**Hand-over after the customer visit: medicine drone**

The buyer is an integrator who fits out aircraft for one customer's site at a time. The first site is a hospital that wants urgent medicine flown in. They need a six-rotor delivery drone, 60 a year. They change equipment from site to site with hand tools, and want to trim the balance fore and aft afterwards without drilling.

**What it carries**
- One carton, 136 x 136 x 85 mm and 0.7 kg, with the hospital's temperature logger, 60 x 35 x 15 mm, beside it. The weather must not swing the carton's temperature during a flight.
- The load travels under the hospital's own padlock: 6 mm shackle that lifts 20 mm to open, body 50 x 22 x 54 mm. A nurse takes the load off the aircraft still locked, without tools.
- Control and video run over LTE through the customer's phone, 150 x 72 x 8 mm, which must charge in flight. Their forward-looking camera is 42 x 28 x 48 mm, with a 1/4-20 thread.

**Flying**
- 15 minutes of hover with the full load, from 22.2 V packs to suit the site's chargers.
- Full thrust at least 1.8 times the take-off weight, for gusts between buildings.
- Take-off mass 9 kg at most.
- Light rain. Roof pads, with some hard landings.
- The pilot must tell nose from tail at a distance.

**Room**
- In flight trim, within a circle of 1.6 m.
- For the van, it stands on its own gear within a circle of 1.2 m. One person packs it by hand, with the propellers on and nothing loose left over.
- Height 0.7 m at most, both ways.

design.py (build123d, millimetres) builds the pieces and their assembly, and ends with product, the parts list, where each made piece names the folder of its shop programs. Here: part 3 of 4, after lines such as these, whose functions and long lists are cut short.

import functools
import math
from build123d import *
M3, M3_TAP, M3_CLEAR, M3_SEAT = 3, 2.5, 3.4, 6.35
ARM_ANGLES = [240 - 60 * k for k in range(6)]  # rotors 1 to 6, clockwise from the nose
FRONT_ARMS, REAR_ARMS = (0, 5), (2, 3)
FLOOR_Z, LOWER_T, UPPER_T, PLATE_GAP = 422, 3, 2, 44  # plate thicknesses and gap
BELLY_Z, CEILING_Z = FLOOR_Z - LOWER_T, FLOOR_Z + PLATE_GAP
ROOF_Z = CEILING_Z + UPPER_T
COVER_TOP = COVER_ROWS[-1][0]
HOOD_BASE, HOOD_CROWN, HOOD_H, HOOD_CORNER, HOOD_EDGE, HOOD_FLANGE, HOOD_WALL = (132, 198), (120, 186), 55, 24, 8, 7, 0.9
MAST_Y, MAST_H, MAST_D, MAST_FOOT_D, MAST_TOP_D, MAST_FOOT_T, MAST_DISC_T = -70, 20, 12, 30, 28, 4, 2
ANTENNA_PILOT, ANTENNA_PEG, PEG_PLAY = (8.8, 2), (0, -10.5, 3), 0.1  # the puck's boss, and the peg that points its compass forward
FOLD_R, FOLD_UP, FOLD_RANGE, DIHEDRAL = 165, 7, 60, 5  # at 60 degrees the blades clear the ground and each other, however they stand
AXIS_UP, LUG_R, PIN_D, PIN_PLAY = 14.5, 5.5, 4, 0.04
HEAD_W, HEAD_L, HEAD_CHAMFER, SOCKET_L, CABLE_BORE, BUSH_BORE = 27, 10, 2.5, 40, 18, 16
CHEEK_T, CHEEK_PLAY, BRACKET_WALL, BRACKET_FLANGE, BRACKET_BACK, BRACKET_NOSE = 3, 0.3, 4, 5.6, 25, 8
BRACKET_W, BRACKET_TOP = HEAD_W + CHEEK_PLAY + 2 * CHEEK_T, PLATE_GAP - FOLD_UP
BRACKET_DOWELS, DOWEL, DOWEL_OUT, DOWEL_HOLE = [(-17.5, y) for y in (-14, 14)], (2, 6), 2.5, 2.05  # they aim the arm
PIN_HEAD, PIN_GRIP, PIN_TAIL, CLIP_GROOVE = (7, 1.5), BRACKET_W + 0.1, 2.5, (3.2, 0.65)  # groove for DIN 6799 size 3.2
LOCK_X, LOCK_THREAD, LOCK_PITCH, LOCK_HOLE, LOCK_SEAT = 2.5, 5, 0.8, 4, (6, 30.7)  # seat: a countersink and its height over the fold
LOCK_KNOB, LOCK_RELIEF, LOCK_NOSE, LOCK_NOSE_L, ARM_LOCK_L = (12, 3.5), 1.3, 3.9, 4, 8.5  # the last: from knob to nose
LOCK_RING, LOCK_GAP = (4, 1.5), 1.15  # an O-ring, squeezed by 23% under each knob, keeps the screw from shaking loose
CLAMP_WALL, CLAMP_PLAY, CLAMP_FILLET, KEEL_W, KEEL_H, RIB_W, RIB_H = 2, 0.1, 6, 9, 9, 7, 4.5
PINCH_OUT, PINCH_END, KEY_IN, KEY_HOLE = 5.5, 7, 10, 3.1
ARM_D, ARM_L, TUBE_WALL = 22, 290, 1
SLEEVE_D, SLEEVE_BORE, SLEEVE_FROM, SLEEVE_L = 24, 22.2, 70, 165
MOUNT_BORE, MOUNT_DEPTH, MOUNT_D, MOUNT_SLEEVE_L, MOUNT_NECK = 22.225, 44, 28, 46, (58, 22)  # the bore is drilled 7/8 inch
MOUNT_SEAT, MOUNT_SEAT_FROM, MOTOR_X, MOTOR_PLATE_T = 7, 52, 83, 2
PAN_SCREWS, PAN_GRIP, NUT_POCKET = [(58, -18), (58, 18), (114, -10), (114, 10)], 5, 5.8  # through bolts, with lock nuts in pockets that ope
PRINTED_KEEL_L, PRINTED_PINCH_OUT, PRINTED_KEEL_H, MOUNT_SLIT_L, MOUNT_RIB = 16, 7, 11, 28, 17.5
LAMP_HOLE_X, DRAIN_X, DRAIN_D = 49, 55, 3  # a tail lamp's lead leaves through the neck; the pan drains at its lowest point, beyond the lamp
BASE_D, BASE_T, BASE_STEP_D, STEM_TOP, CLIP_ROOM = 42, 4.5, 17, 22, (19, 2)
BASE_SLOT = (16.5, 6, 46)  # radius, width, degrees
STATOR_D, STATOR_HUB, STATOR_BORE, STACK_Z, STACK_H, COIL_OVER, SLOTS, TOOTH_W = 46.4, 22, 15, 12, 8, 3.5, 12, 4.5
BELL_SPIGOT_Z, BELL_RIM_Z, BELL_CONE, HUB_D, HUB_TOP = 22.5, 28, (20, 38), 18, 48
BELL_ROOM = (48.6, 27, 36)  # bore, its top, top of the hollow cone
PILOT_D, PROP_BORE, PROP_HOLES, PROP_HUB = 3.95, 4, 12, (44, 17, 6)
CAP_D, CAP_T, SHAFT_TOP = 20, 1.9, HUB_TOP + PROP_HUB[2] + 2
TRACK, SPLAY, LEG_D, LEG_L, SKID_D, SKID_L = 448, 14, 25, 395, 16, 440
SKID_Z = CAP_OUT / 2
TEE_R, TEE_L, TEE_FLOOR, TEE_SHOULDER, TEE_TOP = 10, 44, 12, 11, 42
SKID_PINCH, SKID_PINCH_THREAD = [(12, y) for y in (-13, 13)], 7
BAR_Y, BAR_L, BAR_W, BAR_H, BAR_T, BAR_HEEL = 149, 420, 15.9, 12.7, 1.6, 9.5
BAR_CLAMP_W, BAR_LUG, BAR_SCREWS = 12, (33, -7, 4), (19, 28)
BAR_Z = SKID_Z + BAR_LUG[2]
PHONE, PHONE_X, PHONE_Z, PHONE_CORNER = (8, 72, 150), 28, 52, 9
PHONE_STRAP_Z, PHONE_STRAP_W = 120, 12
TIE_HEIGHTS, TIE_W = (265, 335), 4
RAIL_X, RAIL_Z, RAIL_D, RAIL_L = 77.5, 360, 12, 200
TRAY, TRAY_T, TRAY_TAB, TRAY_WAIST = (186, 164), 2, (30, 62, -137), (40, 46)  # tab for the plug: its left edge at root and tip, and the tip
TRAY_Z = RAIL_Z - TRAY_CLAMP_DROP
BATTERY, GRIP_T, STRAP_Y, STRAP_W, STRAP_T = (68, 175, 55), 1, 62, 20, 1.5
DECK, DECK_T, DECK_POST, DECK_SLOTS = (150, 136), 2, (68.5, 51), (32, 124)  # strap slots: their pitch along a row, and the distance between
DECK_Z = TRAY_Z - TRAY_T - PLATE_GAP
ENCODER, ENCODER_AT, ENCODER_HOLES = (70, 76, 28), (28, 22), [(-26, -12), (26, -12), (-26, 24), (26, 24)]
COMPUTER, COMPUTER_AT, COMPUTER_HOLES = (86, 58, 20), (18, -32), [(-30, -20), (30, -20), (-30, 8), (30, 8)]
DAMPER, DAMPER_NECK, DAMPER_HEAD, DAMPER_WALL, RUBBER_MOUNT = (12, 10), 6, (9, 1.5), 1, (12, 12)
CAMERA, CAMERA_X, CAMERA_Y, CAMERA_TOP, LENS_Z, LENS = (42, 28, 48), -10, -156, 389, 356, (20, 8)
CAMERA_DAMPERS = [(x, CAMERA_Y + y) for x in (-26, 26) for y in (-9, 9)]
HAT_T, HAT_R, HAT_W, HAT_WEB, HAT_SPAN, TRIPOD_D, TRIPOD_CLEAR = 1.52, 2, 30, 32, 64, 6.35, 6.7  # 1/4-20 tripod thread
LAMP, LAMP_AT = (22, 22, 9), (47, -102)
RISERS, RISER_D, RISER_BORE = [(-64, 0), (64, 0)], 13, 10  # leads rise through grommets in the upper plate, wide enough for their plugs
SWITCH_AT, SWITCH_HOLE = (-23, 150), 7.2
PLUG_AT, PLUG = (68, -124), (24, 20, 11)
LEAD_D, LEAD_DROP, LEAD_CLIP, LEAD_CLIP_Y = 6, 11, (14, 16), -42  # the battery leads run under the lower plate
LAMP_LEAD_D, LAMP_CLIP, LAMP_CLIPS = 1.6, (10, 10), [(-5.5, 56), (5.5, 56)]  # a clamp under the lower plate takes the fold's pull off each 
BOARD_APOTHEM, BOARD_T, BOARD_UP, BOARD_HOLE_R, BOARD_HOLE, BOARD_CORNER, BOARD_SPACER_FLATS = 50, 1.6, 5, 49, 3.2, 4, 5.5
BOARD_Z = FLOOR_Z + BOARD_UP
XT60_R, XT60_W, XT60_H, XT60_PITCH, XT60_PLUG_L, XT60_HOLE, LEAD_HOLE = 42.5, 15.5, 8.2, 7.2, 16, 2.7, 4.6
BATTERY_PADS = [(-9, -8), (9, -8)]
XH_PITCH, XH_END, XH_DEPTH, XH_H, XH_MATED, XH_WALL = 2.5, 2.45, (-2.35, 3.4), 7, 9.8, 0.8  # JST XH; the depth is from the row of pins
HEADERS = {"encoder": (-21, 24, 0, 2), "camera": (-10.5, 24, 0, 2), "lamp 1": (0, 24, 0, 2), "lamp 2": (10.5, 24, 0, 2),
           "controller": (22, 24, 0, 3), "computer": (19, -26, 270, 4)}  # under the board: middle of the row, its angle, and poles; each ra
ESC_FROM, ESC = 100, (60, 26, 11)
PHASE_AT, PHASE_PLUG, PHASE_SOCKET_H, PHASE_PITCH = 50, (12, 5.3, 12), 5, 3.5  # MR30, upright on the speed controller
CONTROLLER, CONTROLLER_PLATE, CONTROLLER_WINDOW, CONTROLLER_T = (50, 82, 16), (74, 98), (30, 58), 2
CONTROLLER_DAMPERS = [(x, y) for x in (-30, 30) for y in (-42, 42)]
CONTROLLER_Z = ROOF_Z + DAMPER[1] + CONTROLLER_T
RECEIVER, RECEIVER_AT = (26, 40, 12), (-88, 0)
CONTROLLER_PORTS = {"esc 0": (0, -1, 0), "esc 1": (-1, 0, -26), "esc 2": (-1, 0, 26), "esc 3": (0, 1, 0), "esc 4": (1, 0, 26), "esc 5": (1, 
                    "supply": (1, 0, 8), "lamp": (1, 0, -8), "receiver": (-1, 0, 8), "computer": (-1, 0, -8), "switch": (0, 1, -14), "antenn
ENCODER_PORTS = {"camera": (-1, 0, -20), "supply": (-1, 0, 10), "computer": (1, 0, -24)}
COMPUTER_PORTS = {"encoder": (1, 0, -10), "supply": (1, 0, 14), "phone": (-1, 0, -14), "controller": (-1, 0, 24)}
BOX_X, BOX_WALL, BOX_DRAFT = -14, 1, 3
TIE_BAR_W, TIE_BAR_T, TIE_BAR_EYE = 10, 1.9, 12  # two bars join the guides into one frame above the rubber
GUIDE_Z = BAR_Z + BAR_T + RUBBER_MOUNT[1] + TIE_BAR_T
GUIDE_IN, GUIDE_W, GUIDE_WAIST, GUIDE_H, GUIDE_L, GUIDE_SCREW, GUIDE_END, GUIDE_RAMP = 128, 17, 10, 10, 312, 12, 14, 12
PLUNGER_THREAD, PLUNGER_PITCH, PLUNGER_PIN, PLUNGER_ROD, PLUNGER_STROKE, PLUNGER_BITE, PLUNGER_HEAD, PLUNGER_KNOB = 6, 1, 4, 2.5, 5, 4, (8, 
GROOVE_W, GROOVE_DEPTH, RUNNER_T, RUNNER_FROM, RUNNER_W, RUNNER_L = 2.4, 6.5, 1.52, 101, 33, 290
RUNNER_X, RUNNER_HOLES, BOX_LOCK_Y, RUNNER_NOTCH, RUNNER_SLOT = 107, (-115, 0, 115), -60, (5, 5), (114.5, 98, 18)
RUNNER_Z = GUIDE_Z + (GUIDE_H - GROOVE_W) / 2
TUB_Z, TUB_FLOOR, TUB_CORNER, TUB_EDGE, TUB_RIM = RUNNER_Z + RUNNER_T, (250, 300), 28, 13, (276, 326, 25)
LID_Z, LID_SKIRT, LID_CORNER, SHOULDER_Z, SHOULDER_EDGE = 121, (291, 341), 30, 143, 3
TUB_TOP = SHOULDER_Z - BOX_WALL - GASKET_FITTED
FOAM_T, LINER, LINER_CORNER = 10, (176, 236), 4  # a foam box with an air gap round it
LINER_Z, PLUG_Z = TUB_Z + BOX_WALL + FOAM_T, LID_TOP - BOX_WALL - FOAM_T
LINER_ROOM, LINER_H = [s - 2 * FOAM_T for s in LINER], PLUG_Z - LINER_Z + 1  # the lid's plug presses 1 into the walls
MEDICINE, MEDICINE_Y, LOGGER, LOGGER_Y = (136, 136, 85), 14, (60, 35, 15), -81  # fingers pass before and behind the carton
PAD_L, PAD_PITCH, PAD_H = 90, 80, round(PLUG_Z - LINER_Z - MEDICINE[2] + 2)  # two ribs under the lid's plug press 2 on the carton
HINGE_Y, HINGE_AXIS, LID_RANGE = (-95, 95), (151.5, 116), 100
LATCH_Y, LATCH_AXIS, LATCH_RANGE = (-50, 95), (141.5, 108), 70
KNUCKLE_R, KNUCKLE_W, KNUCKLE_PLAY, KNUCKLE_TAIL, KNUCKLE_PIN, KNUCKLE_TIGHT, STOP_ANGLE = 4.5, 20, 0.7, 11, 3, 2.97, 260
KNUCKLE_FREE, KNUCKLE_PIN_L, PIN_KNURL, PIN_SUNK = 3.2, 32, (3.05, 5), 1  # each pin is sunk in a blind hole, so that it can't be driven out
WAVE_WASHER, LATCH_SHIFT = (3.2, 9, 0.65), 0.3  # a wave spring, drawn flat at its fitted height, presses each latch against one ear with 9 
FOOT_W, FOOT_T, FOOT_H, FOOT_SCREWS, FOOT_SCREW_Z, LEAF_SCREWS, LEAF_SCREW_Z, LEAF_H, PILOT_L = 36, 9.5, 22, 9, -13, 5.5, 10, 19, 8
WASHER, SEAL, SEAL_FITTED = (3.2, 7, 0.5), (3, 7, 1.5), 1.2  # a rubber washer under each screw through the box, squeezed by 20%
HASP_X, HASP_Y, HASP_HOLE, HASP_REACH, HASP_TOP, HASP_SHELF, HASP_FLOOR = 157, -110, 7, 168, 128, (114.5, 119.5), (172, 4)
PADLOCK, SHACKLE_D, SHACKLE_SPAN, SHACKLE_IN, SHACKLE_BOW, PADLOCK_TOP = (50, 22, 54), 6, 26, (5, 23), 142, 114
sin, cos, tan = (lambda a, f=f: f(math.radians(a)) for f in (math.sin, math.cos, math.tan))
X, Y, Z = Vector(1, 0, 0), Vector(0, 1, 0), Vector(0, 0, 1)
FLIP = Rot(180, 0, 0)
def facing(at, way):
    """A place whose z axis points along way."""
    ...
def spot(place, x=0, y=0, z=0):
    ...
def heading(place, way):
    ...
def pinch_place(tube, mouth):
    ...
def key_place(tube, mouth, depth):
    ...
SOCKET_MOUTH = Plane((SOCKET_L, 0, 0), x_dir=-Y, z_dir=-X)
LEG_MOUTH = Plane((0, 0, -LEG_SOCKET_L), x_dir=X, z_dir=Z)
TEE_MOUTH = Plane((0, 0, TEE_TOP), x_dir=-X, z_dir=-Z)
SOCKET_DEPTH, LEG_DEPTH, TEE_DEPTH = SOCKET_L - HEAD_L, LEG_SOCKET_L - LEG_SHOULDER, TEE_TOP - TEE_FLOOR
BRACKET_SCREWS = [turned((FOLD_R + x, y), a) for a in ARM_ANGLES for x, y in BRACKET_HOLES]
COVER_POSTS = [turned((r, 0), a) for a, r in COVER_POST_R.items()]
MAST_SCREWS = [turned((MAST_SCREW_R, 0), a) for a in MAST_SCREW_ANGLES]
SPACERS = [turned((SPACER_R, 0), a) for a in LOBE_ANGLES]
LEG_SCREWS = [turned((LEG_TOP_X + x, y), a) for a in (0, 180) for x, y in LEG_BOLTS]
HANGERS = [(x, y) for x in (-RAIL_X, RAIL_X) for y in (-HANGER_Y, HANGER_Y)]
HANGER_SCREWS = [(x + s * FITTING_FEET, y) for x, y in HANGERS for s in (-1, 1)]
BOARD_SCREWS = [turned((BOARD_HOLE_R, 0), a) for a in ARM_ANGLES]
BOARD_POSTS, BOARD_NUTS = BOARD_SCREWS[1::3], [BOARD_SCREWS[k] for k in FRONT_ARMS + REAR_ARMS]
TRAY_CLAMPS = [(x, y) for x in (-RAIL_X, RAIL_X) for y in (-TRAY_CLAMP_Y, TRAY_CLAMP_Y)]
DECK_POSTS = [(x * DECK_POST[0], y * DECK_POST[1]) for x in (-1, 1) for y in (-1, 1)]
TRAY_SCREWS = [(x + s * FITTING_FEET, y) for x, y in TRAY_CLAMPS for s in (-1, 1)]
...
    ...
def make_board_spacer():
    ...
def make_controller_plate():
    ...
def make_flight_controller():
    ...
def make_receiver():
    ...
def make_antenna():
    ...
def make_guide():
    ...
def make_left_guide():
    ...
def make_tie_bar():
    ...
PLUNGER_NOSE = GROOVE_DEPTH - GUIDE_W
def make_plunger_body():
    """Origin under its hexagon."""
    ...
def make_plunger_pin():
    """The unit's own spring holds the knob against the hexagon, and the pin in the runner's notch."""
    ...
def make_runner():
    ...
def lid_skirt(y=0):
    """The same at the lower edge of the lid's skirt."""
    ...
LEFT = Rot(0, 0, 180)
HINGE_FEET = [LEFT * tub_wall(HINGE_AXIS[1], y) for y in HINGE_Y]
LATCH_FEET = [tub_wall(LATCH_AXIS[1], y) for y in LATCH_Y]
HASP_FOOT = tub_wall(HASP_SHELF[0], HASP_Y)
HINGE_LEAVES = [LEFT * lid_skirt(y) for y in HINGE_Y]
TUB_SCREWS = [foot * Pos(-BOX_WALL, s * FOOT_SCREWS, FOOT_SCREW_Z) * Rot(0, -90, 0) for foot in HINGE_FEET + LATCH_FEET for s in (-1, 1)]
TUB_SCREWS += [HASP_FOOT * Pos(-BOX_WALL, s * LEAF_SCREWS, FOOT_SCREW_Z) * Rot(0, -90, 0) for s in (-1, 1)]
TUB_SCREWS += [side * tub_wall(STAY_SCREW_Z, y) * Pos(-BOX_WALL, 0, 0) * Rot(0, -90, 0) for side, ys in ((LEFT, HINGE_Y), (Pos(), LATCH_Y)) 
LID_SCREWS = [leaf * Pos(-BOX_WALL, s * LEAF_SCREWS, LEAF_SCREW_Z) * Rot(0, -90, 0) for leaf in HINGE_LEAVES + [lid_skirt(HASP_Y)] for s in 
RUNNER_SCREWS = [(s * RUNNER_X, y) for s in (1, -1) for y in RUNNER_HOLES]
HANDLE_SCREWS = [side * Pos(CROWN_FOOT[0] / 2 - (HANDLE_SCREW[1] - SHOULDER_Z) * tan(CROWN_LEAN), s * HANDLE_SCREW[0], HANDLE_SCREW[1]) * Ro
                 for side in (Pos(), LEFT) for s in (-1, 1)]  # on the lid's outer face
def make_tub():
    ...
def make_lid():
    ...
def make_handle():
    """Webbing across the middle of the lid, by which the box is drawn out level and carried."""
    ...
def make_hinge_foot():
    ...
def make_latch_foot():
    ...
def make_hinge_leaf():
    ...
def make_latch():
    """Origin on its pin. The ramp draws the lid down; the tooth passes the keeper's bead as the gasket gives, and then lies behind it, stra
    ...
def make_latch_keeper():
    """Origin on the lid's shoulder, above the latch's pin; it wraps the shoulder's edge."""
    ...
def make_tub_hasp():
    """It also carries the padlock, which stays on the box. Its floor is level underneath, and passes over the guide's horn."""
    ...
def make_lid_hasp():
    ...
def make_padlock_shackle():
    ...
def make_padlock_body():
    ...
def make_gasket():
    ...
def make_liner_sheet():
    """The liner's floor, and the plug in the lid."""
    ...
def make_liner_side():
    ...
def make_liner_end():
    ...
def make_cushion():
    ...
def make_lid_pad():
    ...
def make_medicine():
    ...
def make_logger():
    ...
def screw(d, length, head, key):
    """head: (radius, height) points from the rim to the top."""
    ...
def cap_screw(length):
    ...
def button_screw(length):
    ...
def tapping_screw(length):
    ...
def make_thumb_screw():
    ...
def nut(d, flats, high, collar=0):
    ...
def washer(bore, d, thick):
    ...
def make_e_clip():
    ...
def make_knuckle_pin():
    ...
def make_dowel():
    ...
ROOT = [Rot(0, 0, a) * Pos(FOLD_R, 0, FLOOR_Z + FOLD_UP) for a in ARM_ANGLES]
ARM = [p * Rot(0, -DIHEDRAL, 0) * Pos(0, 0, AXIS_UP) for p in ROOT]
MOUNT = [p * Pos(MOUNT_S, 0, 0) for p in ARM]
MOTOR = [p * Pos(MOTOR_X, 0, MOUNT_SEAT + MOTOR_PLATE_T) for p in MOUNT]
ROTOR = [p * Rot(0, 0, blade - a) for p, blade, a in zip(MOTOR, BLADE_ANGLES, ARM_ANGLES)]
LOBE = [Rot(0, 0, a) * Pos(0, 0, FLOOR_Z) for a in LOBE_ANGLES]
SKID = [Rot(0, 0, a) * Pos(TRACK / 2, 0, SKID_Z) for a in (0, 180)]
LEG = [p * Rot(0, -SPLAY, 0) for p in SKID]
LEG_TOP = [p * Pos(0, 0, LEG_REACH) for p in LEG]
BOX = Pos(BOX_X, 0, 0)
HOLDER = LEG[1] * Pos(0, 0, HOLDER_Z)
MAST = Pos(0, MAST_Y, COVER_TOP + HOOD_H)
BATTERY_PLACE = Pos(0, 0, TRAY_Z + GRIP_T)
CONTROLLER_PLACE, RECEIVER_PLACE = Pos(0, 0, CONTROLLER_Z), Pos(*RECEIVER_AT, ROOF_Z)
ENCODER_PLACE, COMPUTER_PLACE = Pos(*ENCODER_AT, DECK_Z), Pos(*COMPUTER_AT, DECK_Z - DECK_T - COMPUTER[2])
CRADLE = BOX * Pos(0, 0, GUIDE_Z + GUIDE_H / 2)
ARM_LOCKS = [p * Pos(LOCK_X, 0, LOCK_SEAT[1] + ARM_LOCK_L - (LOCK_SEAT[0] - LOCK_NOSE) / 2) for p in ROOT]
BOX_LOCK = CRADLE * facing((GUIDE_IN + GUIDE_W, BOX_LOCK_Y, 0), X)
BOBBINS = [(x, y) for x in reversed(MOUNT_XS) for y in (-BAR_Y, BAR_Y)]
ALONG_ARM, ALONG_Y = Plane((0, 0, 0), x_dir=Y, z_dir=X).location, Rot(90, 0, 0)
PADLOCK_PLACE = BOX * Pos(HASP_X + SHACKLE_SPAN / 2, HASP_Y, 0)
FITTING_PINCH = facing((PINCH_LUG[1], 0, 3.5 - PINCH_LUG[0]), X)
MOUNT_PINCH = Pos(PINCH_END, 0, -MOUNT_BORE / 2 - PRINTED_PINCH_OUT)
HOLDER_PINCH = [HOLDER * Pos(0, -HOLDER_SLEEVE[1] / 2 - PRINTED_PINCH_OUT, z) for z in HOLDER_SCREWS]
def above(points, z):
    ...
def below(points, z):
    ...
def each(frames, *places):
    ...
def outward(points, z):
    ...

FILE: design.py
def headers(poles):
    return [Pos(x, y, BOARD_Z) * Rot(0, 0, angle) * FLIP for x, y, angle, count in HEADERS.values() if count == poles]


AT = {
    "Lower plate": [Pos(0, 0, BELLY_Z)],
    "Upper plate": [Pos(0, 0, CEILING_Z)],
    "Root bracket": ROOT,
    "Bracket dowel": each(ROOT, *above(BRACKET_DOWELS, -FOLD_UP - DOWEL_OUT)),
    "Fold bush": each(ROOT, facing((-LUG_R - BRACKET_WALL, 0, AXIS_UP), X)),
    "Lower bracket screw": below(BRACKET_SCREWS, BELLY_Z),
    "Upper bracket screw": above(BRACKET_SCREWS, ROOF_Z),
    "Spacer": above(SPACERS, FLOOR_Z),
    "Spacer screw": below(SPACERS, BELLY_Z) + above(SPACERS, ROOF_Z) + below(COVER_POSTS, CEILING_Z) + above(BOARD_POSTS, ROOF_Z)
    + above(DECK_POSTS, TRAY_Z) + below(DECK_POSTS, DECK_Z - DECK_T),
    "Deck spacer": above(DECK_POSTS, DECK_Z),
    "Bolt sleeve": above(LEG_SCREWS, FLOOR_Z),
    "Through bolt": above(LEG_SCREWS, ROOF_Z),
    "Cover post": above(COVER_POSTS, ROOF_Z),
    "Cover": [Pos(0, 0, 0)],
    "Cover screw": above(COVER_POSTS, COVER_TOP),
    "Hood": [Pos(0, 0, COVER_TOP)],
    "Antenna mast": [MAST],
    "Mast washer": each([MAST], *below(MAST_SCREWS, -HOOD_WALL)),
    "Mast screw": each([MAST], *below(MAST_SCREWS, -HOOD_WALL - WASHER[2])),
    "Antenna": [MAST * Pos(0, 0, MAST_H)],
    "Power board": [Pos(0, 0, BOARD_Z)],
    "Board spacer": above(BOARD_SCREWS, FLOOR_Z),
    "Board screw": below(BOARD_SCREWS, BELLY_Z),
    "Board nut": above(BOARD_NUTS, BOARD_Z + BOARD_T),
    "Board post": above(BOARD_POSTS, BOARD_Z + BOARD_T),
    "Riser grommet": above(RISERS, ROOF_Z),
    "Power socket": each(LOBE, Pos(XT60_R, 0, BOARD_UP + BOARD_T)),
    "Power plug": each(LOBE, Pos(XT60_R, 0, BOARD_UP + BOARD_T)),
    "Speed controller": each(LOBE, Pos(ESC_FROM, 0, 0)),
    "Phase plug": each(LOBE, Pos(ESC_FROM + PHASE_AT, 0, ESC[2])),
    "Supply header": headers(2),
    "Supply plug": headers(2),
    "Controller header": headers(3),
    "Controller plug": headers(3),
    "Computer header": headers(4),
    "Computer plug": headers(4),
    "Damper": above(CONTROLLER_DAMPERS, ROOF_Z),
    "Camera damper": above(CAMERA_DAMPERS, BELLY_Z - DAMPER[1]),
    "Controller plate": [Pos(0, 0, CONTROLLER_Z - CONTROLLER_T)],
    "Flight controller": [CONTROLLER_PLACE],
    "Receiver": [RECEIVER_PLACE],
    "Status lamp": below([LAMP_AT], BELLY_Z),
    "Arming switch": below([SWITCH_AT], BELLY_Z),
    "Switch nut": below([SWITCH_AT], BELLY_Z),
    "Arm socket": ARM,
    "Fold pin": each(ROOT, facing((0, BRACKET_W / 2, 0), Y)),
    "Pin clip": each(ROOT, Plane((0, BRACKET_W / 2 - PIN_GRIP, 0), x_dir=-X, z_dir=-Y).location),
    "Lock screw": ARM_LOCKS,
    "Plunger body": [BOX_LOCK],
    "Plunger pin": [BOX_LOCK],
    "Lock ring": each(ARM_LOCKS, Pos(0, 0, -LOCK_GAP / 2)),
    "Pinch screw": each(ARM, pinch_place(ARM_D, SOCKET_MOUTH)) + each(LEG_TOP, pinch_place(LEG_D, LEG_MOUTH)) + each(LEG, pinch_place(LEG_D, TEE_MOUTH))
    + each(outward(HANGERS, RAIL_Z), FITTING_PINCH) + each(outward(TRAY_CLAMPS, RAIL_Z), FLIP * FITTING_PINCH) + each(LEG, *below(SKID_PINCH, -KEEL_W / 2)),
    "Key screw": each(ARM, key_place(ARM_D, SOCKET_MOUTH, SOCKET_DEPTH)) + each(LEG_TOP, key_place(LEG_D, LEG_MOUTH, LEG_DEPTH)) + each(LEG, key_place(LEG_D, TEE_MOUTH, TEE_DEPTH)),
    "Arm tube": each(ARM, Pos(HEAD_L, 0, 0) * ALONG_ARM),
    "Nose sleeve": each([ARM[k] for k in FRONT_ARMS], Pos(SLEEVE_FROM, 0, 0) * ALONG_ARM),
    "Tail sleeve": each([ARM[k] for k in REAR_ARMS], Pos(SLEEVE_FROM, 0, 0) * ALONG_ARM),
    "Tail lamp": [MOUNT[k] for k in REAR_ARMS],
    "Motor mount": MOUNT,
    "Clamp bolt": each(MOUNT, MOUNT_PINCH * facing((0, -KEEL_W / 2, 0), -Y)) + each(HOLDER_PINCH, facing((-KEEL_W / 2, 0, 0), -X)),
    "Clamp nut": each(MOUNT, MOUNT_PINCH * Plane((0, KEEL_W / 2, 0), x_dir=X, z_dir=Y).location) + each(HOLDER_PINCH, Plane((KEEL_W / 2, 0, 0), x_dir=Z, z_dir=X).location),
    "Mount key screw": each(MOUNT, Pos(MOUNT_DEPTH - KEY_IN, 0, MOUNT_RIB)),
    "Motor plate": each(MOTOR, Pos(0, 0, -MOTOR_PLATE_T)),
    "Lead grommet": each(MOTOR, Pos(-BASE_SLOT[0], 0, -MOTOR_PLATE_T)),
    "Plate screw": each(MOUNT, *above(PAN_SCREWS, MOUNT_SEAT + MOTOR_PLATE_T)),
    "Plate nut": each(MOUNT, *[place * Rot(0, 0, 30) for place in below(PAN_SCREWS, MOUNT_SEAT - PAN_GRIP)]),
    "Motor screw": each(MOTOR, *below(MOTOR_SCREWS, -MOTOR_PLATE_T)),
    "Motor base": MOTOR,
    "Motor stator": MOTOR,
    "Magnet ring": ROTOR,
    "Motor bell": ROTOR,
    "Propeller CCW": each(ROTOR[0::2], Pos(0, 0, HUB_TOP)),
    "Propeller CW": each(ROTOR[1::2], Pos(0, 0, HUB_TOP)),
    "Propeller cap": each(ROTOR, Pos(0, 0, HUB_TOP + PROP_HUB[2])),
    "Propeller screw": each(ROTOR, *(Pos(s * PROP_HOLES / 2, 0, HUB_TOP + PROP_HUB[2] + CAP_T) for s in (-1, 1))),
    "Leg socket": LEG_TOP,
    "Leg tube": each(LEG, Pos(0, 0, TEE_FLOOR)),
    "Skid tee": LEG,
    "Skid tube": each(LEG, ALONG_Y * Pos(0, 0, -SKID_L / 2)),
    "Front skid cap": [facing((x, -SKID_L / 2, SKID_Z), Y) for x in (TRACK / 2, -TRACK / 2)],
    "Rear skid cap": [facing((x, SKID_L / 2, SKID_Z), -Y) for x in (TRACK / 2, -TRACK / 2)],
    "Bar clamp": each(SKID, Pos(0, -BAR_Y, 0), Pos(0, BAR_Y, 0)),
    "Cross bar": each([Rot(0, 0, 0), LEFT], Pos(0, -BAR_Y - BAR_HEEL, BAR_Z)),
    "Bar screw": each(SKID, *above([(-x, y) for y in (-BAR_Y, BAR_Y) for x in BAR_SCREWS], BAR_LUG[2] + BAR_T)),
    "Rubber mount": above(BOBBINS, BAR_Z + BAR_T),
    "Mount screw": below(BOBBINS, BAR_Z),
    "Tie bar": each([BOX], *above([(0, -BAR_Y), (0, BAR_Y)], GUIDE_Z - TIE_BAR_T)),
    "Guide": [CRADLE * Pos(GUIDE_IN, 0, 0)],
    "Left guide": [CRADLE * Pos(-GUIDE_IN, 0, 0)],
    "Guide screw": above(BOBBINS, GUIDE_Z + GUIDE_H),
    "Phone holder": [HOLDER],
    "Phone": [LEG[1] * Pos(PHONE_X, 0, PHONE_Z)],
    "Phone strap": [HOLDER * Pos(PHONE_X, 0, PHONE_STRAP_Z)],
    "Cable tie": [LEG[1] * Pos(0, 0, z) for z in TIE_HEIGHTS],
    "Rail hanger": outward(HANGERS, RAIL_Z),
    "Hanger screw": above(HANGER_SCREWS, FLOOR_Z) + below(TRAY_SCREWS, TRAY_Z - TRAY_T),
    "Rail": [Pos(x, RAIL_L / 2, RAIL_Z) * ALONG_Y for x in (-RAIL_X, RAIL_X)],
    "Tray clamp": each(outward(TRAY_CLAMPS, RAIL_Z), FLIP),
    "Battery tray": [Pos(0, 0, TRAY_Z - TRAY_T)],
    "Grip pad": [Pos(0, 0, TRAY_Z)],
    "Battery": [BATTERY_PLACE],
    "Battery strap": each([BATTERY_PLACE], Pos(0, -STRAP_Y, 0), Pos(0, STRAP_Y, 0)),
    "Battery plug": each([Pos(*PLUG_AT, TRAY_Z)], Rot(0, 0, 0), LEFT),
    "Lead clip": [Pos(x, LEAD_CLIP_Y, BELLY_Z) for x, _ in BATTERY_PADS],
    "Lamp clip": above(LAMP_CLIPS, BELLY_Z),
    "Equipment deck": [Pos(0, 0, DECK_Z - DECK_T)],
    "Video encoder": [ENCODER_PLACE],
    "Link computer": [COMPUTER_PLACE],
    "Unit screw": below(ENCODER_SCREWS, DECK_Z - DECK_T) + above(COMPUTER_SCREWS, DECK_Z),
    "Camera bracket": [Pos(0, CAMERA_Y, CAMERA_TOP)],
    "Camera": [Pos(0, CAMERA_Y, CAMERA_TOP)],
    "Camera screw": [Pos(0, CAMERA_Y, CAMERA_TOP + HAT_T)],
    "Tub": [BOX],
    "Runner": each([BOX * Pos(0, 0, RUNNER_Z + RUNNER_T / 2)], Rot(0, 0, 0), Rot(0, 180, 0)),
    "Runner screw": each([BOX], *below(RUNNER_SCREWS, RUNNER_Z)),
    "Runner seal": each([BOX], *above(RUNNER_SCREWS, TUB_Z + BOX_WALL)),
    "Runner washer": each([BOX], *above(RUNNER_SCREWS, TUB_Z + BOX_WALL + SEAL_FITTED)),
    "Runner nut": each([BOX], *above(RUNNER_SCREWS, TUB_Z + BOX_WALL + SEAL_FITTED + WASHER[2])),
    "Hinge foot": each([BOX], *HINGE_FEET),
    "Latch foot": each([BOX], *LATCH_FEET),
    "Tub hasp": [BOX * HASP_FOOT],
    "Tub seal": each([BOX], *TUB_SCREWS),
    "Tub screw": each(each([BOX], *TUB_SCREWS), Pos(0, 0, SEAL_FITTED)),
    "Knuckle pin": [BOX * side * Pos(x, y - FOOT_W / 2 + PIN_SUNK + KNUCKLE_PIN_L, z) * ALONG_Y for side, (x, z), ys in ((LEFT, HINGE_AXIS, HINGE_Y), (Pos(), LATCH_AXIS, LATCH_Y)) for y in ys],
    "Latch": [BOX * Pos(LATCH_AXIS[0], y - LATCH_SHIFT, LATCH_AXIS[1]) for y in LATCH_Y],
    "Latch washer": [BOX * Pos(LATCH_AXIS[0], y - LATCH_SHIFT + KNUCKLE_W / 2 + WAVE_WASHER[2], LATCH_AXIS[1]) * ALONG_Y for y in LATCH_Y],
    "Liner floor": [BOX * Pos(0, 0, TUB_Z + BOX_WALL)],
    "Liner side": each([BOX, BOX * LEFT], Pos(LINER_ROOM[0] / 2, 0, LINER_Z + LINER_H / 2) * Rot(0, 90, 0)),
    "Liner end": each([BOX, BOX * LEFT], Pos(0, -LINER_ROOM[1] / 2, LINER_Z + LINER_H / 2) * ALONG_Y),
    "Cushion": [BOX * Pos(0, 0, LINER_Z + k * FOAM_T) for k in range(2)],
    "Medicine": [BOX * Pos(0, MEDICINE_Y, LINER_Z)],
    "Logger": [BOX * Pos(0, LOGGER_Y, LINER_Z)],
    "Lid": [BOX],
    "Hinge leaf": each([BOX], *HINGE_LEAVES),
    "Lid hasp": [BOX * lid_skirt(HASP_Y)],
    "Lid seal": each([BOX], *LID_SCREWS),

    "Lid screw": each(each([BOX], *LID_SCREWS), Pos(0, 0, SEAL_FITTED)),
    "Gasket": [BOX * Pos(0, 0, TUB_TOP - BOX_WALL)],  # drawn at its free thickness, into both sheets
    "Lid plug": [BOX * Pos(0, 0, PLUG_Z)],
    "Lid pad": [BOX * Pos(0, MEDICINE_Y + (s * PAD_PITCH + FOAM_T) / 2, PLUG_Z - PAD_H / 2) * ALONG_Y for s in (-1, 1)],
    "Latch keeper": [BOX * Pos(LATCH_AXIS[0], y - LATCH_SHIFT, SHOULDER_Z) for y in LATCH_Y],
    "Handle": [BOX],
    "Handle screw": each(each([BOX], *HANDLE_SCREWS), Pos(0, 0, STRAP_T + WASHER[2])),
    "Handle washer": each(each([BOX], *HANDLE_SCREWS), Pos(0, 0, STRAP_T), FLIP * Pos(0, 0, BOX_WALL + SEAL_FITTED)),
    "Handle seal": each(each([BOX], *HANDLE_SCREWS), FLIP * Pos(0, 0, BOX_WALL)),
    "Handle nut": each(each([BOX], *HANDLE_SCREWS), FLIP * Pos(0, 0, BOX_WALL + SEAL_FITTED + WASHER[2])),
    "Padlock shackle": [PADLOCK_PLACE],
    "Padlock body": [PADLOCK_PLACE],
}


def copies(name, piece):
    return [place * piece for place in AT[name]]

# ================================================================ helpers of the product's description
LAMINATE, BLACK_SHEET, ORANGE = ("phenolic laminate", "#1d1e20 plastic"), ("ASA", "#17191d plastic"), ("ASA", "#ff7a4a plastic")
BLACK_ALLOY, RED_ALLOY, PALE_ALLOY = (("aluminium 6061-T6", finish) for finish in ("black anodised", "red anodised", "aluminium"))
BLACK_PRINT, ORANGE_PRINT, STAINLESS = ("ASA", "black plastic"), ("ASA", "#ff7a4a plastic"), ("stainless steel 303", "stainless steel")
FOAM, SOFT_FOAM = ("foam", "white foam"), ("foam", "dark grey foam")
MOTOR_UNIT = "brushless outrunner motor 4608, balanced, 400 rpm/V, 22.2 V, 20 A"
PLUNGER_UNIT = "spring-loaded indexing plunger M6, pin 4, stroke 5, with knob"
PADLOCK_UNIT = "NFC padlock with its own cell and a removable 6 mm shackle"
LOCK_OUT = 360 * (ARM_LOCK_L + LOCK_NOSE_L + 1) / LOCK_PITCH
BOX_OUT, SHACKLE_UP, SHACKLE_OUT, SHACKLE_TURN = 380, 20, SHACKLE_IN[1] + 1, 120
ROTOR_SPEED = 6500 * 6  # degrees a second


def made(folder, material, finish, **more):
    return {"folder": folder, "material": material, "finish": finish, **more}


def bought(name, grams, finish="black plastic", **more):
    return {"bought": name, "grams": grams, "finish": finish, **more}


def fastener(name):
    """Stainless A2, for the weather. A screw in a metal thread without a lock nut takes medium threadlocker."""
    return {"bought": name, "material": "stainless steel", "finish": "stainless steel"}


def thread(male, d, pitch, start, end):
    return {"male": male, "d": d, "pitch": pitch, "from": start, "to": end}


def carbon(d, length):
    grams = round(math.pi * (d - TUBE_WALL) * TUBE_WALL * length * 1.55e-3)
    return bought(f"roll-wrapped carbon fibre tube {d} x {d - 2 * TUBE_WALL} x {length}", grams, "#1d1e20 plastic", material="carbon fibre")


def rubber_mount(d, high, grams):
    ends = [thread(False, M3, 0.5, (0, 0, z), (0, 0, z + way * (high / 2 - 0.2))) for z, way in ((0, 1), (high, -1))]
    return bought(f"rubber bobbin mount {d} x {high}, M3 both ends", grams, "black rubber", material="rubber", threads=ends)


def names(name, numbers=None):
    return [f"{name}-{n}" for n in numbers or range(1, len(AT[name]) + 1)]


def share(k, count=1, first=1):
    """The numbers of the k-th set of so many copies."""
    return range(first + k * count, first + (k + 1) * count)


def arm_copies(k):
    single = ["Arm socket", "Pinch screw", "Key screw", "Arm tube", "Motor mount", "Clamp bolt", "Clamp nut", "Mount key screw", "Motor plate", "Lead grommet", "Motor base", "Motor stator"]
    counts = {**dict.fromkeys(single, 1), "Plate screw": 4, "Plate nut": 4, "Motor screw": 4}
    return [c for name, count in counts.items() for c in names(name, share(k, count))] + [f"{name}-{n}" for name, n in arm_marks(k)]


def arm_marks(k):
    if k in FRONT_ARMS:
        return [("Nose sleeve", FRONT_ARMS.index(k) + 1)]
    return [(name, REAR_ARMS.index(k) + 1) for name in ("Tail sleeve", "Tail lamp") if k in REAR_ARMS]


def rotor_copies(k):
    counts = {"Magnet ring": 1, "Motor bell": 1, "Propeller cap": 1, "Propeller screw": 2}
    return [c for name, count in counts.items() for c in names(name, share(k, count))] + [f"Propeller {'CW' if k % 2 else 'CCW'}-{k // 2 + 1}"]


def put(name, numbers=None, way=Z, travel=30):
    """Steps that bring copies in along one of their own axes; those that come the same way come together."""
    steps = {}
    for n in numbers or range(1, len(AT[name]) + 1):
        steps.setdefault(tuple(round(v, 5) for v in heading(AT[name][n - 1], way)), []).append(f"{name}-{n}")
    return [{"put": group, "from": direction, "travel": travel} for direction, group in steps.items()]


def clip(name, n):
    """An E-clip is pushed into its groove from the side."""
    return [{"put": [f"{name}-{n}"], "path": [heading(AT[name][n - 1], -5.5 * X)]}]


def group(name, steps, way, travel):
    return [{"group": name, "steps": steps}, {"put": ["@" + name], "from": way, "travel": travel}]


def arm_steps(k):
    one, four, up = share(k), share(k, 4), heading(MOTOR[k], Z)
    motor = [{"put": [f"{name}-{k + 1}" for name in ("Motor base", "Motor stator", "Magnet ring", "Motor bell")]}]
    motor += put("Motor plate", one, -Z) + put("Motor screw", four) + put("Lead grommet", one, -Z, 10)
    arm = put("Motor mount", one) + put("Arm tube", one, -Z, 60) + put("Mount key screw", one) + put("Clamp bolt", one) + put("Clamp nut", one, Z, 10)
    for name, n in arm_marks(k):
        arm += put(name, [n], -Z, 240 if "sleeve" in name else 20)
    arm += put("Arm socket", one, -X, 45) + put("Key screw", one) + put("Pinch screw", one) + put("Plate nut", four, Z, 20) + group(f"motor {k + 1}", motor, up, 30) + put("Plate screw", four, Z, 14)
    lock = group(f"lock {k + 1}", put("Lock screw", one) + put("Lock ring", one, -Z, 20), Z, 20)
    return group(f"arm {k + 1}", arm, heading(ROOT[k], X), 30) + put("Fold pin", one, Z, 38) + clip("Pin clip", k + 1) + lock


def leg_steps(s):
    one = share(s)
    leg = put("Skid tee", one) + put("Skid tube", one, Z, SKID_L) + put("Pinch screw", share(s, 2, 19))
    leg += put("Bar clamp", [2 * s + 1], -Y, 90) + put("Bar clamp", [2 * s + 2], Y, 90) + put("Front skid cap", one, -Z) + put("Rear skid cap", one, -Z)
    leg += put("Leg tube", one, Z, 45) + put("Key screw", [9 + s]) + put("Pinch screw", [9 + s])
    if s:
        leg += put("Phone holder", None, Z, LEG_L) + put("Clamp bolt", [7, 8]) + put("Clamp nut", [7, 8], Z, 6) + [{"put": names("Cable tie"), "in_place": "tied"}]
    return group(f"leg {s + 1}", leg, heading(LEG[s], -Z), 45) + put("Key screw", [7 + s]) + put("Pinch screw", [7 + s])


def lead(d, colour, *corners):
    """A cable through corners, each a point of the frame or (body, point), with bends of over three diameters."""
    bodies, points = zip(*[(c[0], Vector(c[1])) if isinstance(c, tuple) and isinstance(c[0], str) else ("frame", Vector(c)) for c in corners])
    ways = [(b - a).normalized() for a, b in zip(points, points[1:])]
    through = [[bodies[0], points[0], ways[0]]]
    for body, point, before, after in zip(bodies[1:], points[1:], ways, ways[1:]):
        run = 3.1 * d * tan(before.get_angle(after) / 2)
        through += [[body, point - before * run, before], [body, point + after * run, after]] if run > 1 else [[body, point, (before + after).normalized()]]
    return {"d": d, "finish": f"{colour} rubber", "through": through + [[bodies[-1], points[-1], ways[-1]]]}


def plug_end(place, size, side, straight):
    """The end of a lead at a unit's plug, and the corner before it."""
    at, way = port(size, side)
    return [spot(place, *(at + way * straight)), spot(place, *at)]


def header_end(name, z):
    """The end of a lead at its plug under the board, and the corner below it."""
    x, y = HEADERS[name][:2]
    return [(x, y, BOARD_Z - XH_MATED), (x, y, z)]


def arm_leads(k):
    lobe, hub, arm = LOBE[k], Rot(0, 0, ARM_ANGLES[k]) * Pos(0, 0, FLOOR_Z), f"arm {k + 1}"
    phase_x, turn, pin_z, lead_x = ESC_FROM + PHASE_AT, 86, BOARD_UP + BOARD_T + XT60_H / 2, MOTOR_X - BASE_SLOT[0]
    leads = [lead(2.8, "black", spot(lobe, phase_x, e, ESC[2] + PHASE_PLUG[2]), spot(lobe, phase_x, e, 36), spot(lobe, (turn - e / 2) / cos(30), e, 36),
                  spot(hub, turn - e, -e, FOLD_UP + AXIS_UP), (arm, spot(ARM[k], HEAD_L, -e)), (arm, spot(MOUNT[k], lead_x, -e, -0.5)),
                  (arm, spot(MOTOR[k], -BASE_SLOT[0], -e, STACK_Z - COIL_OVER))) for e in (-PHASE_PITCH, 0, PHASE_PITCH)]
    for colour, side in (("red", 1), ("black", -1)):  # a full turn of slack lets the power plug be drawn
        inner, outer = side * XT60_PITCH / 2, side * 7.4
        leads += [lead(3.2, colour, spot(lobe, XT60_R + 7.65 + XT60_PLUG_L, inner, pin_z), spot(lobe, ESC_FROM - 3, inner, pin_z), spot(lobe, ESC_FROM - 3, inner, 31),
                       spot(lobe, ESC_FROM - 24, outer, 31), spot(lobe, ESC_FROM - 24, outer, 7.5), spot(lobe, ESC_FROM, outer, 7.5))]
    rise = CONTROLLER_Z + CONTROLLER[2] / 2 - FLOOR_Z
    leads += [lead(1.6, "white", spot(lobe, ESC_FROM, 10.8, 7), spot(lobe, ESC_FROM - 10, 10.8, 7), spot(lobe, ESC_FROM - 10, 10.8, rise),
                   *plug_end(CONTROLLER_PLACE, CONTROLLER, CONTROLLER_PORTS[f"esc {k}"], 12))]
    if k in REAR_ARMS:  # the bight behind the clamp is slack for the fold; the lead's crimped contacts pass the hole in the mount's neck, and then snap into their plug
        n, low = REAR_ARMS.index(k), BELLY_Z - LEAD_DROP
        x, y = LAMP_CLIPS[n]
        leads += [lead(LAMP_LEAD_D, "red", *header_end(f"lamp {n + 1}", low), (x, y - 10, low), (x, y + 10, low), spot(hub, 88, 0, low - FLOOR_Z), spot(hub, 88, 0, 6),
                       spot(hub, 106, 0, 6), spot(hub, 124, 0, FOLD_UP + AXIS_UP - 5), (arm, spot(ARM[k], HEAD_L, 0, -4.5)),
                       (arm, spot(MOUNT[k], LAMP_HOLE_X, 0, -4.5)), (arm, spot(MOUNT[k], LAMP_HOLE_X, 0, -MOUNT_D / 2)))]
    return leads


def hub_leads():
    controller = lambda name, straight=12: plug_end(CONTROLLER_PLACE, CONTROLLER, CONTROLLER_PORTS[name], straight)
    encoder = lambda name, straight: plug_end(ENCODER_PLACE, ENCODER, ENCODER_PORTS[name], straight)
    computer = lambda name, straight: plug_end(COMPUTER_PLACE, COMPUTER, COMPUTER_PORTS[name], straight)
    run_z, plug_z, port_z, leg = BELLY_Z - LEAD_DROP, TRAY_Z + PLUG[2] / 2, CONTROLLER_Z + CONTROLLER[2] / 2, lambda *p: spot(LEG[1], *p)
    leads = []
    for (x, y), colour, side in zip(BATTERY_PADS, ("red", "black"), (-1, 1)):
        lane, bight = PLUG_AT[1] + 5 * side, PLUG_AT[0] + PLUG[0] + 20
        leads += [lead(LEAD_D, colour, (13 + 5 * side, -BATTERY[1] / 2, plug_z + 3), (13 + 5 * side, lane, plug_z), (PLUG_AT[0] - PLUG[0], lane, plug_z)),
                  lead(LEAD_D, colour, (PLUG_AT[0] + PLUG[0], lane, plug_z), (bight, lane, plug_z), (bight, lane, run_z), (x, lane, run_z), (x, y, run_z), (x, y, BOARD_Z))]
    camera_x, camera_z, front, (left, right) = CAMERA_X - CAMERA[0] / 2, CAMERA_TOP - CAMERA[2] / 2, LEG_D / 2 + 1.8, (x for x, _ in RISERS)
    return leads + [
        lead(3, "black", *header_end("encoder", run_z - 1), (-50, 24, run_z - 1), *encoder("supply", 38)),
        lead(3, "black", *header_end("computer", run_z - 1), (50, -18, run_z - 1), (50, -18, TRAY_Z - 11), (92, -18, TRAY_Z - 11), *computer("supply", 26)),
        lead(2, "red", *header_end("camera", run_z), (-22, 0, run_z), (-22, -120, run_z), (-22, -120, camera_z), (-22, CAMERA_Y + CAMERA[1] / 2, camera_z)),
        lead(2, "red", *header_end("controller", run_z), (right, 2, run_z), (right, 2, port_z), *controller("supply")),
        lead(3, "black", (camera_x, CAMERA_Y, camera_z), (camera_x - 40, CAMERA_Y, camera_z), (-104, -100, DECK_Z - 12), *encoder("camera", 80)),
        lead(3, "black", *encoder("computer", 15)[::-1], *computer("encoder", 17)),
        lead(2.5, "grey", *computer("controller", 30)[::-1], (-60, -8, TRAY_Z), (left, 0, run_z), (left, 0, port_z), *controller("computer")),
        lead(3, "black", *computer("phone", 82)[::-1], (-114, -34, RAIL_Z), leg(0, front, 360), leg(0, front, 250), leg(PHONE_X, 0, 232), leg(PHONE_X, 0, PHONE_Z + PHONE[2] + 14)),
        lead(1.6, "grey", *plug_end(RECEIVER_PLACE, RECEIVER, (1, 0, 8), 8)[::-1], *controller("receiver")),
        lead(1.6, "grey", (LAMP_AT[0], LAMP_AT[1] + LAMP[1] / 2, BELLY_Z - 5), (LAMP_AT[0], -40, BELLY_Z - 7), (right, -2, BELLY_Z - 7), (right, -2, port_z), *controller("lamp")),
        lead(1.6, "grey", (*SWITCH_AT, BELLY_Z + 19.1), (*SWITCH_AT, CEILING_Z - 8), (-12, 125, CEILING_Z - 8), (-13, 105, port_z), *controller("switch")),
        # A loop in the hood lets the cover lift far enough to unplug the antenna.
        lead(3, "black", spot(MAST, 0, 0, MAST_H - ANTENNA_PILOT[1]), spot(MAST, 0, 0, -26), spot(MAST, 16, 100, -26), spot(MAST, -14, 100, -30), (-14, MAST_Y + 8, port_z + 30), *controller("antenna", 16)),
    ]


if __name__ == "__main__":
    assembly = Compound(children=[
        *copies("Lower plate", make_lower_plate()),  # Lower plate
        *copies("Upper plate", make_upper_plate()),  # Upper plate
        *copies("Root bracket", make_root_bracket()),  # Root bracket
        *copies("Bracket dowel", make_dowel()),  # Bracket dowel
        *copies("Fold bush", make_fold_bush()),  # Fold bush
        *copies("Lower bracket screw", button_screw(8)),  # Lower bracket screw
        *copies("Upper bracket screw", button_screw(6)),  # Upper bracket screw
        *copies("Spacer", make_spacer()),  # Spacer
        *copies("Spacer screw", button_screw(8)),  # Spacer screw
        *copies("Deck spacer", make_spacer()),  # Deck spacer
        *copies("Bolt sleeve", make_bolt_sleeve()),  # Bolt sleeve
        *copies("Through bolt", cap_screw(60)),  # Through bolt
        *copies("Cover post", make_cover_post()),  # Cover post
        *copies("Cover", make_cover()),  # Cover
        *copies("Cover screw", make_thumb_screw()),  # Cover screw
        *copies("Hood", make_hood()),  # Hood
        *copies("Antenna mast", make_antenna_mast()),  # Antenna mast
        *copies("Mast washer", washer(*WASHER)),  # Mast washer
        *copies("Mast screw", button_screw(6)),  # Mast screw
        *copies("Antenna", make_antenna()),  # Antenna
        *copies("Power board", make_power_board()),  # Power board
        *copies("Board spacer", make_board_spacer()),  # Board spacer
        *copies("Board screw", button_screw(16)),  # Board screw
        *copies("Board nut", nut(M3, 5.5, 2.4, 1.6)),  # Board nut
        *copies("Board post", make_board_post()),  # Board post
        *copies("Riser grommet", make_riser_grommet()),  # Riser grommet
        *copies("Power socket", make_power_socket()),  # Power socket
        *copies("Power plug", make_power_plug()),  # Power plug
        *copies("Speed controller", make_speed_controller()),  # Speed controller
        *copies("Phase plug", make_phase_plug()),  # Phase plug
        *copies("Supply header", header(2)),  # Supply header
        *copies("Supply plug", header_plug(2)),  # Supply plug
        *copies("Controller header", header(3)),  # Controller header
        *copies("Controller plug", header_plug(3)),  # Controller plug
        *copies("Computer header", header(4)),  # Computer header
        *copies("Computer plug", header_plug(4)),  # Computer plug
        *copies("Damper", damper(UPPER_T, CONTROLLER_T)),  # Damper
        *copies("Camera damper", damper(HAT_T, LOWER_T)),  # Camera damper
        *copies("Controller plate", make_controller_plate()),  # Controller plate
        *copies("Flight controller", make_flight_controller()),  # Flight controller
        *copies("Receiver", make_receiver()),  # Receiver
        *copies("Status lamp", make_status_lamp()),  # Status lamp
        *copies("Arming switch", make_arming_switch()),  # Arming switch
        *copies("Switch nut", nut(7, 10, 1.8)),  # Switch nut
        *copies("Arm socket", make_arm_socket()),  # Arm socket
        *copies("Fold pin", make_fold_pin()),  # Fold pin
        *copies("Pin clip", make_e_clip()),  # Pin clip
        *copies("Lock screw", make_lock_screw()),  # Lock screw
        *copies("Plunger body", make_plunger_body()),  # Plunger body
        *copies("Plunger pin", make_plunger_pin()),  # Plunger pin
        *copies("Lock ring", make_lock_ring()),  # Lock ring
        *copies("Pinch screw", cap_screw(10)),  # Pinch screw
        *copies("Key screw", button_screw(6)),  # Key screw
        *copies("Arm tube", make_arm_tube()),  # Arm tube
        *copies("Nose sleeve", make_arm_sleeve()),  # Nose sleeve
        *copies("Tail sleeve", make_arm_sleeve()),  # Tail sleeve
        *copies("Tail lamp", make_tail_lamp()),  # Tail lamp
        *copies("Motor mount", make_motor_mount()),  # Motor mount
        *copies("Clamp bolt", cap_screw(14)),  # Clamp bolt
        *copies("Clamp nut", nut(M3, 5.5, 2.4, 1.6)),  # Clamp nut
        *copies("Mount key screw", tapping_screw(9.5)),  # Mount key screw
        *copies("Motor plate", make_motor_plate()),  # Motor plate
        *copies("Lead grommet", make_lead_grommet()),  # Lead grommet
        *copies("Plate screw", button_screw(12)),  # Plate screw
        *copies("Plate nut", nut(M3, 5.5, 2.4, 1.6)),  # Plate nut
        *copies("Motor screw", cap_screw(6)),  # Motor screw
        *copies("Motor base", make_motor_base()),  # Motor base
        *copies("Motor stator", make_motor_stator()),  # Motor stator
        *copies("Magnet ring", make_magnet_ring()),  # Magnet ring
        *copies("Motor bell", make_motor_bell()),  # Motor bell
        *copies("Propeller CCW", make_propeller_ccw()),  # Propeller CCW
        *copies("Propeller CW", make_propeller_cw()),  # Propeller CW
        *copies("Propeller cap", make_propeller_cap()),  # Propeller cap
        *copies("Propeller screw", button_screw(14)),  # Propeller screw
        *copies("Leg socket", make_leg_socket()),  # Leg socket
        *copies("Leg tube", make_leg_tube()),  # Leg tube
        *copies("Skid tee", make_skid_tee()),  # Skid tee
        *copies("Skid tube", make_skid_tube()),  # Skid tube
        *copies("Front skid cap", make_skid_cap()),  # Front skid cap
        *copies("Rear skid cap", make_skid_cap()),  # Rear skid cap
        *copies("Bar clamp", make_bar_clamp()),  # Bar clamp
        *copies("Cross bar", make_cross_bar()),  # Cross bar
        *copies("Bar screw", cap_screw(12)),  # Bar screw
        *copies("Rubber mount", bobbin(*RUBBER_MOUNT)),  # Rubber mount
        *copies("Mount screw", button_screw(5)),  # Mount screw
        *copies("Tie bar", make_tie_bar()),  # Tie bar
        *copies("Guide", make_guide()),  # Guide
        *copies("Left guide", make_left_guide()),  # Left guide
        *copies("Guide screw", button_screw(16)),  # Guide screw
        *copies("Phone holder", make_phone_holder()),  # Phone holder
        *copies("Phone", make_phone()),  # Phone
        *copies("Phone strap", make_phone_strap()),  # Phone strap
        *copies("Cable tie", make_cable_tie()),  # Cable tie
        *copies("Rail hanger", make_rail_hanger()),  # Rail hanger
        *copies("Hanger screw", button_screw(8)),  # Hanger screw
        *copies("Rail", make_rail()),  # Rail
        *copies("Tray clamp", make_tray_clamp()),  # Tray clamp
        *copies("Battery tray", make_battery_tray()),  # Battery tray
        *copies("Grip pad", make_grip_pad()),  # Grip pad
        *copies("Battery", make_battery()),  # Battery
        *copies("Battery strap", make_battery_strap()),  # Battery strap
        *copies("Battery plug", make_battery_plug()),  # Battery plug
        *copies("Lead clip", make_lead_clip(LEAD_D, LEAD_CLIP)),  # Lead clip
        *copies("Lamp clip", make_lead_clip(LAMP_LEAD_D, LAMP_CLIP)),  # Lamp clip
        *copies("Equipment deck", make_equipment_deck()),  # Equipment deck
        *copies("Video encoder", make_video_encoder()),  # Video encoder
        *copies("Link computer", make_link_computer()),  # Link computer
        *copies("Unit screw", button_screw(6)),  # Unit screw
        *copies("Camera bracket", make_camera_bracket()),  # Camera bracket
        *copies("Camera", make_camera()),  # Camera
        *copies("Camera screw", screw(TRIPOD_D, 8, [(5.5, 0), (5.5, 1), (2.8, 3.3)], 4)),  # Camera screw
        *copies("Tub", make_tub()),  # Tub
        *copies("Runner", make_runner()),  # Runner
        *copies("Runner screw", button_screw(10)),  # Runner screw
        *copies("Runner seal", washer(*SEAL)),  # Runner seal
        *copies("Runner washer", washer(*WASHER)),  # Runner washer
        *copies("Runner nut", nut(M3, 5.5, 2.4, 1.6)),  # Runner nut
        *copies("Hinge foot", make_hinge_foot()),  # Hinge foot
        *copies("Latch foot", make_latch_foot()),  # Latch foot
        *copies("Tub hasp", make_tub_hasp()),  # Tub hasp
        *copies("Tub seal", washer(*SEAL)),  # Tub seal
        *copies("Tub screw", tapping_screw(9.5)),  # Tub screw
        *copies("Knuckle pin", make_knuckle_pin()),  # Knuckle pin
        *copies("Latch", make_latch()),  # Latch
        *copies("Latch washer", washer(*WAVE_WASHER)),  # Latch washer
        *copies("Liner floor", make_liner_sheet()),  # Liner floor
        *copies("Liner side", make_liner_side()),  # Liner side
        *copies("Liner end", make_liner_end()),  # Liner end
        *copies("Cushion", make_cushion()),  # Cushion
        *copies("Medicine", make_medicine()),  # Medicine
        *copies("Logger", make_logger()),  # Logger
        *copies("Lid", make_lid()),  # Lid
        *copies("Hinge leaf", make_hinge_leaf()),  # Hinge leaf
        *copies("Lid hasp", make_lid_hasp()),  # Lid hasp
        *copies("Lid seal", washer(*SEAL)),  # Lid seal
        *copies("Lid screw", tapping_screw(9.5)),  # Lid screw
        *copies("Gasket", make_gasket()),  # Gasket
        *copies("Lid plug", make_liner_sheet()),  # Lid plug
        *copies("Lid pad", make_lid_pad()),  # Lid pad
        *copies("Latch keeper", make_latch_keeper()),  # Latch keeper
        *copies("Handle", make_handle()),  # Handle
        *copies("Handle screw", button_screw(10)),  # Handle screw
        *copies("Handle washer", washer(*WASHER)),  # Handle washer
        *copies("Handle seal", washer(*SEAL)),  # Handle seal
        *copies("Handle nut", nut(M3, 5.5, 2.4, 1.6)),  # Handle nut
        *copies("Padlock shackle", make_padlock_shackle()),  # Padlock shackle
        *copies("Padlock body", make_padlock_body()),  # Padlock body
    ])

    SIX = range(6)
    RAILS = ("Supply", "Controller", "Computer")
    SEAL_WASHER = bought("EPDM sealing washer 7 x 3 x 1.5", 0.06, "black rubber", material="rubber EPDM")
    LID_FREE = {"box lock": PLUNGER_STROKE, "box": BOX_OUT, "latch 1": LATCH_RANGE, "latch 2": LATCH_RANGE, "shackle.slide": SHACKLE_UP, "shackle.turn": SHACKLE_TURN}
    product = {
        "name": "Six-rotor medical delivery drone",
        "yearly": 60,
        "pieces": {
            "Lower plate": made("lower_plate", *LAMINATE),
            "Upper plate": made("upper_plate", *LAMINATE),
            "Root bracket": made("root_bracket", *BLACK_ALLOY, threads=[thread(False, LOCK_THREAD, LOCK_PITCH, (LOCK_X, 0, BRACKET_TOP), (LOCK_X, 0, BRACKET_TOP - BRACKET_FLANGE))]),
            "Bracket dowel": fastener("ISO2338 2x6"),
            "Fold bush": bought("rubber cable bush 20 x 16", 0.5, "black rubber", material="rubber"),
            "Lower bracket screw": fastener("ISO7380 M3x8"),
            "Upper bracket screw": fastener("ISO7380 M3x6"),
            "Spacer": made("spacer", *RED_ALLOY),
            "Spacer screw": fastener("ISO7380 M3x8"),
            "Deck spacer": made("spacer", *BLACK_ALLOY),
            "Bolt sleeve": made("bolt_sleeve", *BLACK_ALLOY),
            "Through bolt": fastener("ISO4762 M3x60"),
            "Cover post": made("cover_post", *RED_ALLOY),
            "Cover": made("cover", *BLACK_SHEET),
            "Cover screw": {"bought": "knurled thumb screw DIN 653 M3x8 with nylon locking patch", "material": "aluminium", "finish": "black anodised", "grams": 1, "threads": [thread(True, M3, 0.5, (0, 0, 0), (0, 0, -8))]},
            "Hood": made("hood", *BLACK_SHEET),
            "Antenna mast": made("antenna_mast", *BLACK_ALLOY),
            "Mast washer": fastener("ISO7089 M3"),
            "Mast screw": fastener("ISO7380 M3x6"),
            "Antenna": bought("GNSS receiver and compass puck, 5 V, 50 mm", 30),
            "Power board": {"folder": "power_board", "material": "FR4", "finish": "green plastic"},
            "Board spacer": bought("threaded nylon spacer M3 x 5", 0.1, "white plastic", material="PA6", threads=[thread(False, M3, 0.5, (0, 0, 0), (0, 0, BOARD_UP))]),
            "Board screw": fastener("ISO7380 M3x16"),
            "Board nut": fastener("ISO10511 M3"),
            "Board post": made("board_post", *RED_ALLOY),
            "Riser grommet": bought("rubber grommet 13 x 10", 0.3, "black rubber", material="rubber"),
            "Power socket": bought("XT60PW-F board socket, 60 A", 3.5, "yellow plastic"),
            "Power plug": bought("XT60 plug, 60 A", 3.5, "yellow plastic"),
            "Speed controller": bought("brushless speed controller 6S 40 A, sensorless, with heat sink, current telemetry and an MR30 socket for the phases", 28),
            "Phase plug": bought("MR30 keyed three-pole plug, 30 A", 1.5, "yellow plastic"),
            "Supply header": bought("JST XH header, 2 poles, 3 A", 0.2, "white plastic"),
            "Supply plug": bought("JST XH plug, 2 poles, 3 A", 0.2, "white plastic"),
            "Controller header": bought("JST XH header, 3 poles, 3 A", 0.3, "white plastic"),
            "Controller plug": bought("JST XH plug, 3 poles, 3 A", 0.3, "white plastic"),
            "Computer header": bought("JST XH header, 4 poles, 3 A", 0.4, "white plastic"),
            "Computer plug": bought("JST XH plug, 4 poles, 3 A", 0.4, "white plastic"),
            "Damper": bought("hollow silicone damper ball 12 x 10, 0.4 N/mm, for 6 mm holes in 2 mm plates", 0.8, "black rubber", material="silicone"),
            "Camera damper": bought("hollow silicone damper ball 12 x 10, 0.4 N/mm, for 6 mm holes in 1.5 and 3 mm plates", 0.8, "black rubber", material="silicone"),
            "Controller plate": made("controller_plate", *LAMINATE),
            "Flight controller": bought("flight controller 5 V 2.5 W with gyroscopes, accelerometers and barometer", 40, "dark grey plastic"),
            "Receiver": bought("2.4 GHz radio receiver 5 V, with motor cut channel", 12),
            "Status lamp": bought("status lamp module 5 V, green LED with driver", 6, "#3fd070 plastic"),
            "Arming switch": bought("panel push button 7 mm, 1 A", 3, threads=[thread(True, 7, 0.75, (0, 0, -LOWER_T), (0, 0, 4))]),
            "Switch nut": bought("panel nut M7 x 0.75", 0.6, "nickel", material="brass", threads=[thread(False, 7, 0.75, (0, 0, 0), (0, 0, 1.8))]),
            "Arm socket": made("arm_socket", *BLACK_ALLOY),
            "Fold pin": made("fold_pin", "stainless steel 420", "stainless steel"),
            "Pin clip": fastener("DIN6799 3.2"),
            "Lock screw": made("lock_screw", *STAINLESS, threads=[thread(True, LOCK_THREAD, LOCK_PITCH, (0, 0, -LOCK_RELIEF), (0, 0, -ARM_LOCK_L))]),
            "Plunger body": bought(PLUNGER_UNIT, 3, "stainless steel", material="stainless steel", threads=[thread(True, PLUNGER_THREAD, PLUNGER_PITCH, (0, 0, 0), (0, 0, PLUNGER_NOSE))]),
            "Plunger pin": bought(PLUNGER_UNIT, 3, "blackened steel", material="stainless steel"),
            "Lock ring": {"bought": "ORING 4x1.5", "material": "rubber EPDM", "finish": "black rubber"},
            "Pinch screw": fastener("ISO4762 M3x10"),
            "Key screw": fastener("ISO7380 M3x6"),
            "Arm tube": carbon(ARM_D, ARM_L),
            "Nose sleeve": made("arm_sleeve", "ASA", "#ff4a1e plastic"),
            "Tail sleeve": made("arm_sleeve", "ASA", "#4fae48 plastic"),
            "Tail lamp": bought("LED position lamp 12 V 0.5 W with resistor", 3, "#e01e28 plastic"),
            "Motor mount": made("motor_mount", *BLACK_PRINT),
            "Clamp bolt": fastener("ISO4762 M3x14"),
            "Clamp nut": fastener("ISO10511 M3"),
            "Mount key screw": fastener("TAPPING 2.9x9.5"),
            "Motor plate": made("motor_plate", *LAMINATE),
            "Lead grommet": bought("oval rubber sleeve grommet 14 x 6", 0.2, "black rubber", material="rubber"),
            "Plate screw": fastener("ISO7380 M3x12"),
            "Plate nut": fastener("ISO10511 M3"),
            "Motor screw": fastener("ISO4762 M3x6"),
            "Motor base": bought(MOTOR_UNIT, 20, "black anodised", material="aluminium", threads=[thread(False, M3, 0.5, (x, y, 0), (x, y, BASE_T)) for x, y in MOTOR_SCREWS]),
            "Motor stator": bought(MOTOR_UNIT, 75, "copper", material="steel"),
            "Magnet ring": bought(MOTOR_UNIT, 46, "blackened steel", material="steel"),
            "Motor bell": bought(MOTOR_UNIT, 29, "black anodised", material="aluminium",
                                 threads=[thread(False, M3, 0.5, (x, 0, HUB_TOP), (x, 0, BELL_ROOM[2])) for x in (-PROP_HOLES / 2, PROP_HOLES / 2)]),
            "Propeller CCW": bought("carbon propeller 16 x 5.4, anticlockwise", 26, "#2c2a28 plastic", material="carbon fibre"),
            "Propeller CW": bought("carbon propeller 16 x 5.4, clockwise", 26, "#2c2a28 plastic", material="carbon fibre"),
            "Propeller cap": made("propeller_cap", *BLACK_ALLOY),
            "Propeller screw": fastener("ISO7380 M3x14"),
            "Leg socket": made("leg_socket", *BLACK_ALLOY),
            "Leg tube": carbon(LEG_D, LEG_L),
            "Skid tee": made("skid_tee", *PALE_ALLOY),
            "Skid tube": carbon(SKID_D, SKID_L),
            "Front skid cap": bought("push-on rubber foot 32 x 26 for 16 mm tube", 14, "black rubber", material="rubber EPDM"),
            "Rear skid cap": bought("push-on rubber foot 32 x 26 for 16 mm tube, red", 14, "#b4282d rubber", material="rubber EPDM"),
            "Bar clamp": made("bar_clamp", *PALE_ALLOY),
            "Cross bar": made("cross_bar", "aluminium 6063-T6", "aluminium"),
            "Bar screw": fastener("ISO4762 M3x12"),
            "Rubber mount": rubber_mount(*RUBBER_MOUNT, 2.8),
            "Mount screw": fastener("ISO7380 M3x5"),
            "Tie bar": made("tie_bar", *PALE_ALLOY),
            "Guide": made("guide", "PA6", "white plastic", threads=[thread(False, PLUNGER_THREAD, PLUNGER_PITCH, (GUIDE_W, BOX_LOCK_Y, 0), (GROOVE_DEPTH, BOX_LOCK_Y, 0))]),
            "Left guide": made("left_guide", "PA6", "white plastic"),
            "Guide screw": fastener("ISO7380 M3x16"),
            "Phone holder": made("phone_holder", *BLACK_PRINT),
            "Phone": bought("LTE smartphone with its own protected cell, and USB plug", 145),
            "Phone strap": bought("hook-and-loop strap 12 x 220", 2, "black fabric", material="fabric"),
            "Cable tie": bought("cable tie 4 x 150", 0.5, material="PA6", flexible=True),
            "Rail hanger": made("rail_hanger", *BLACK_ALLOY),
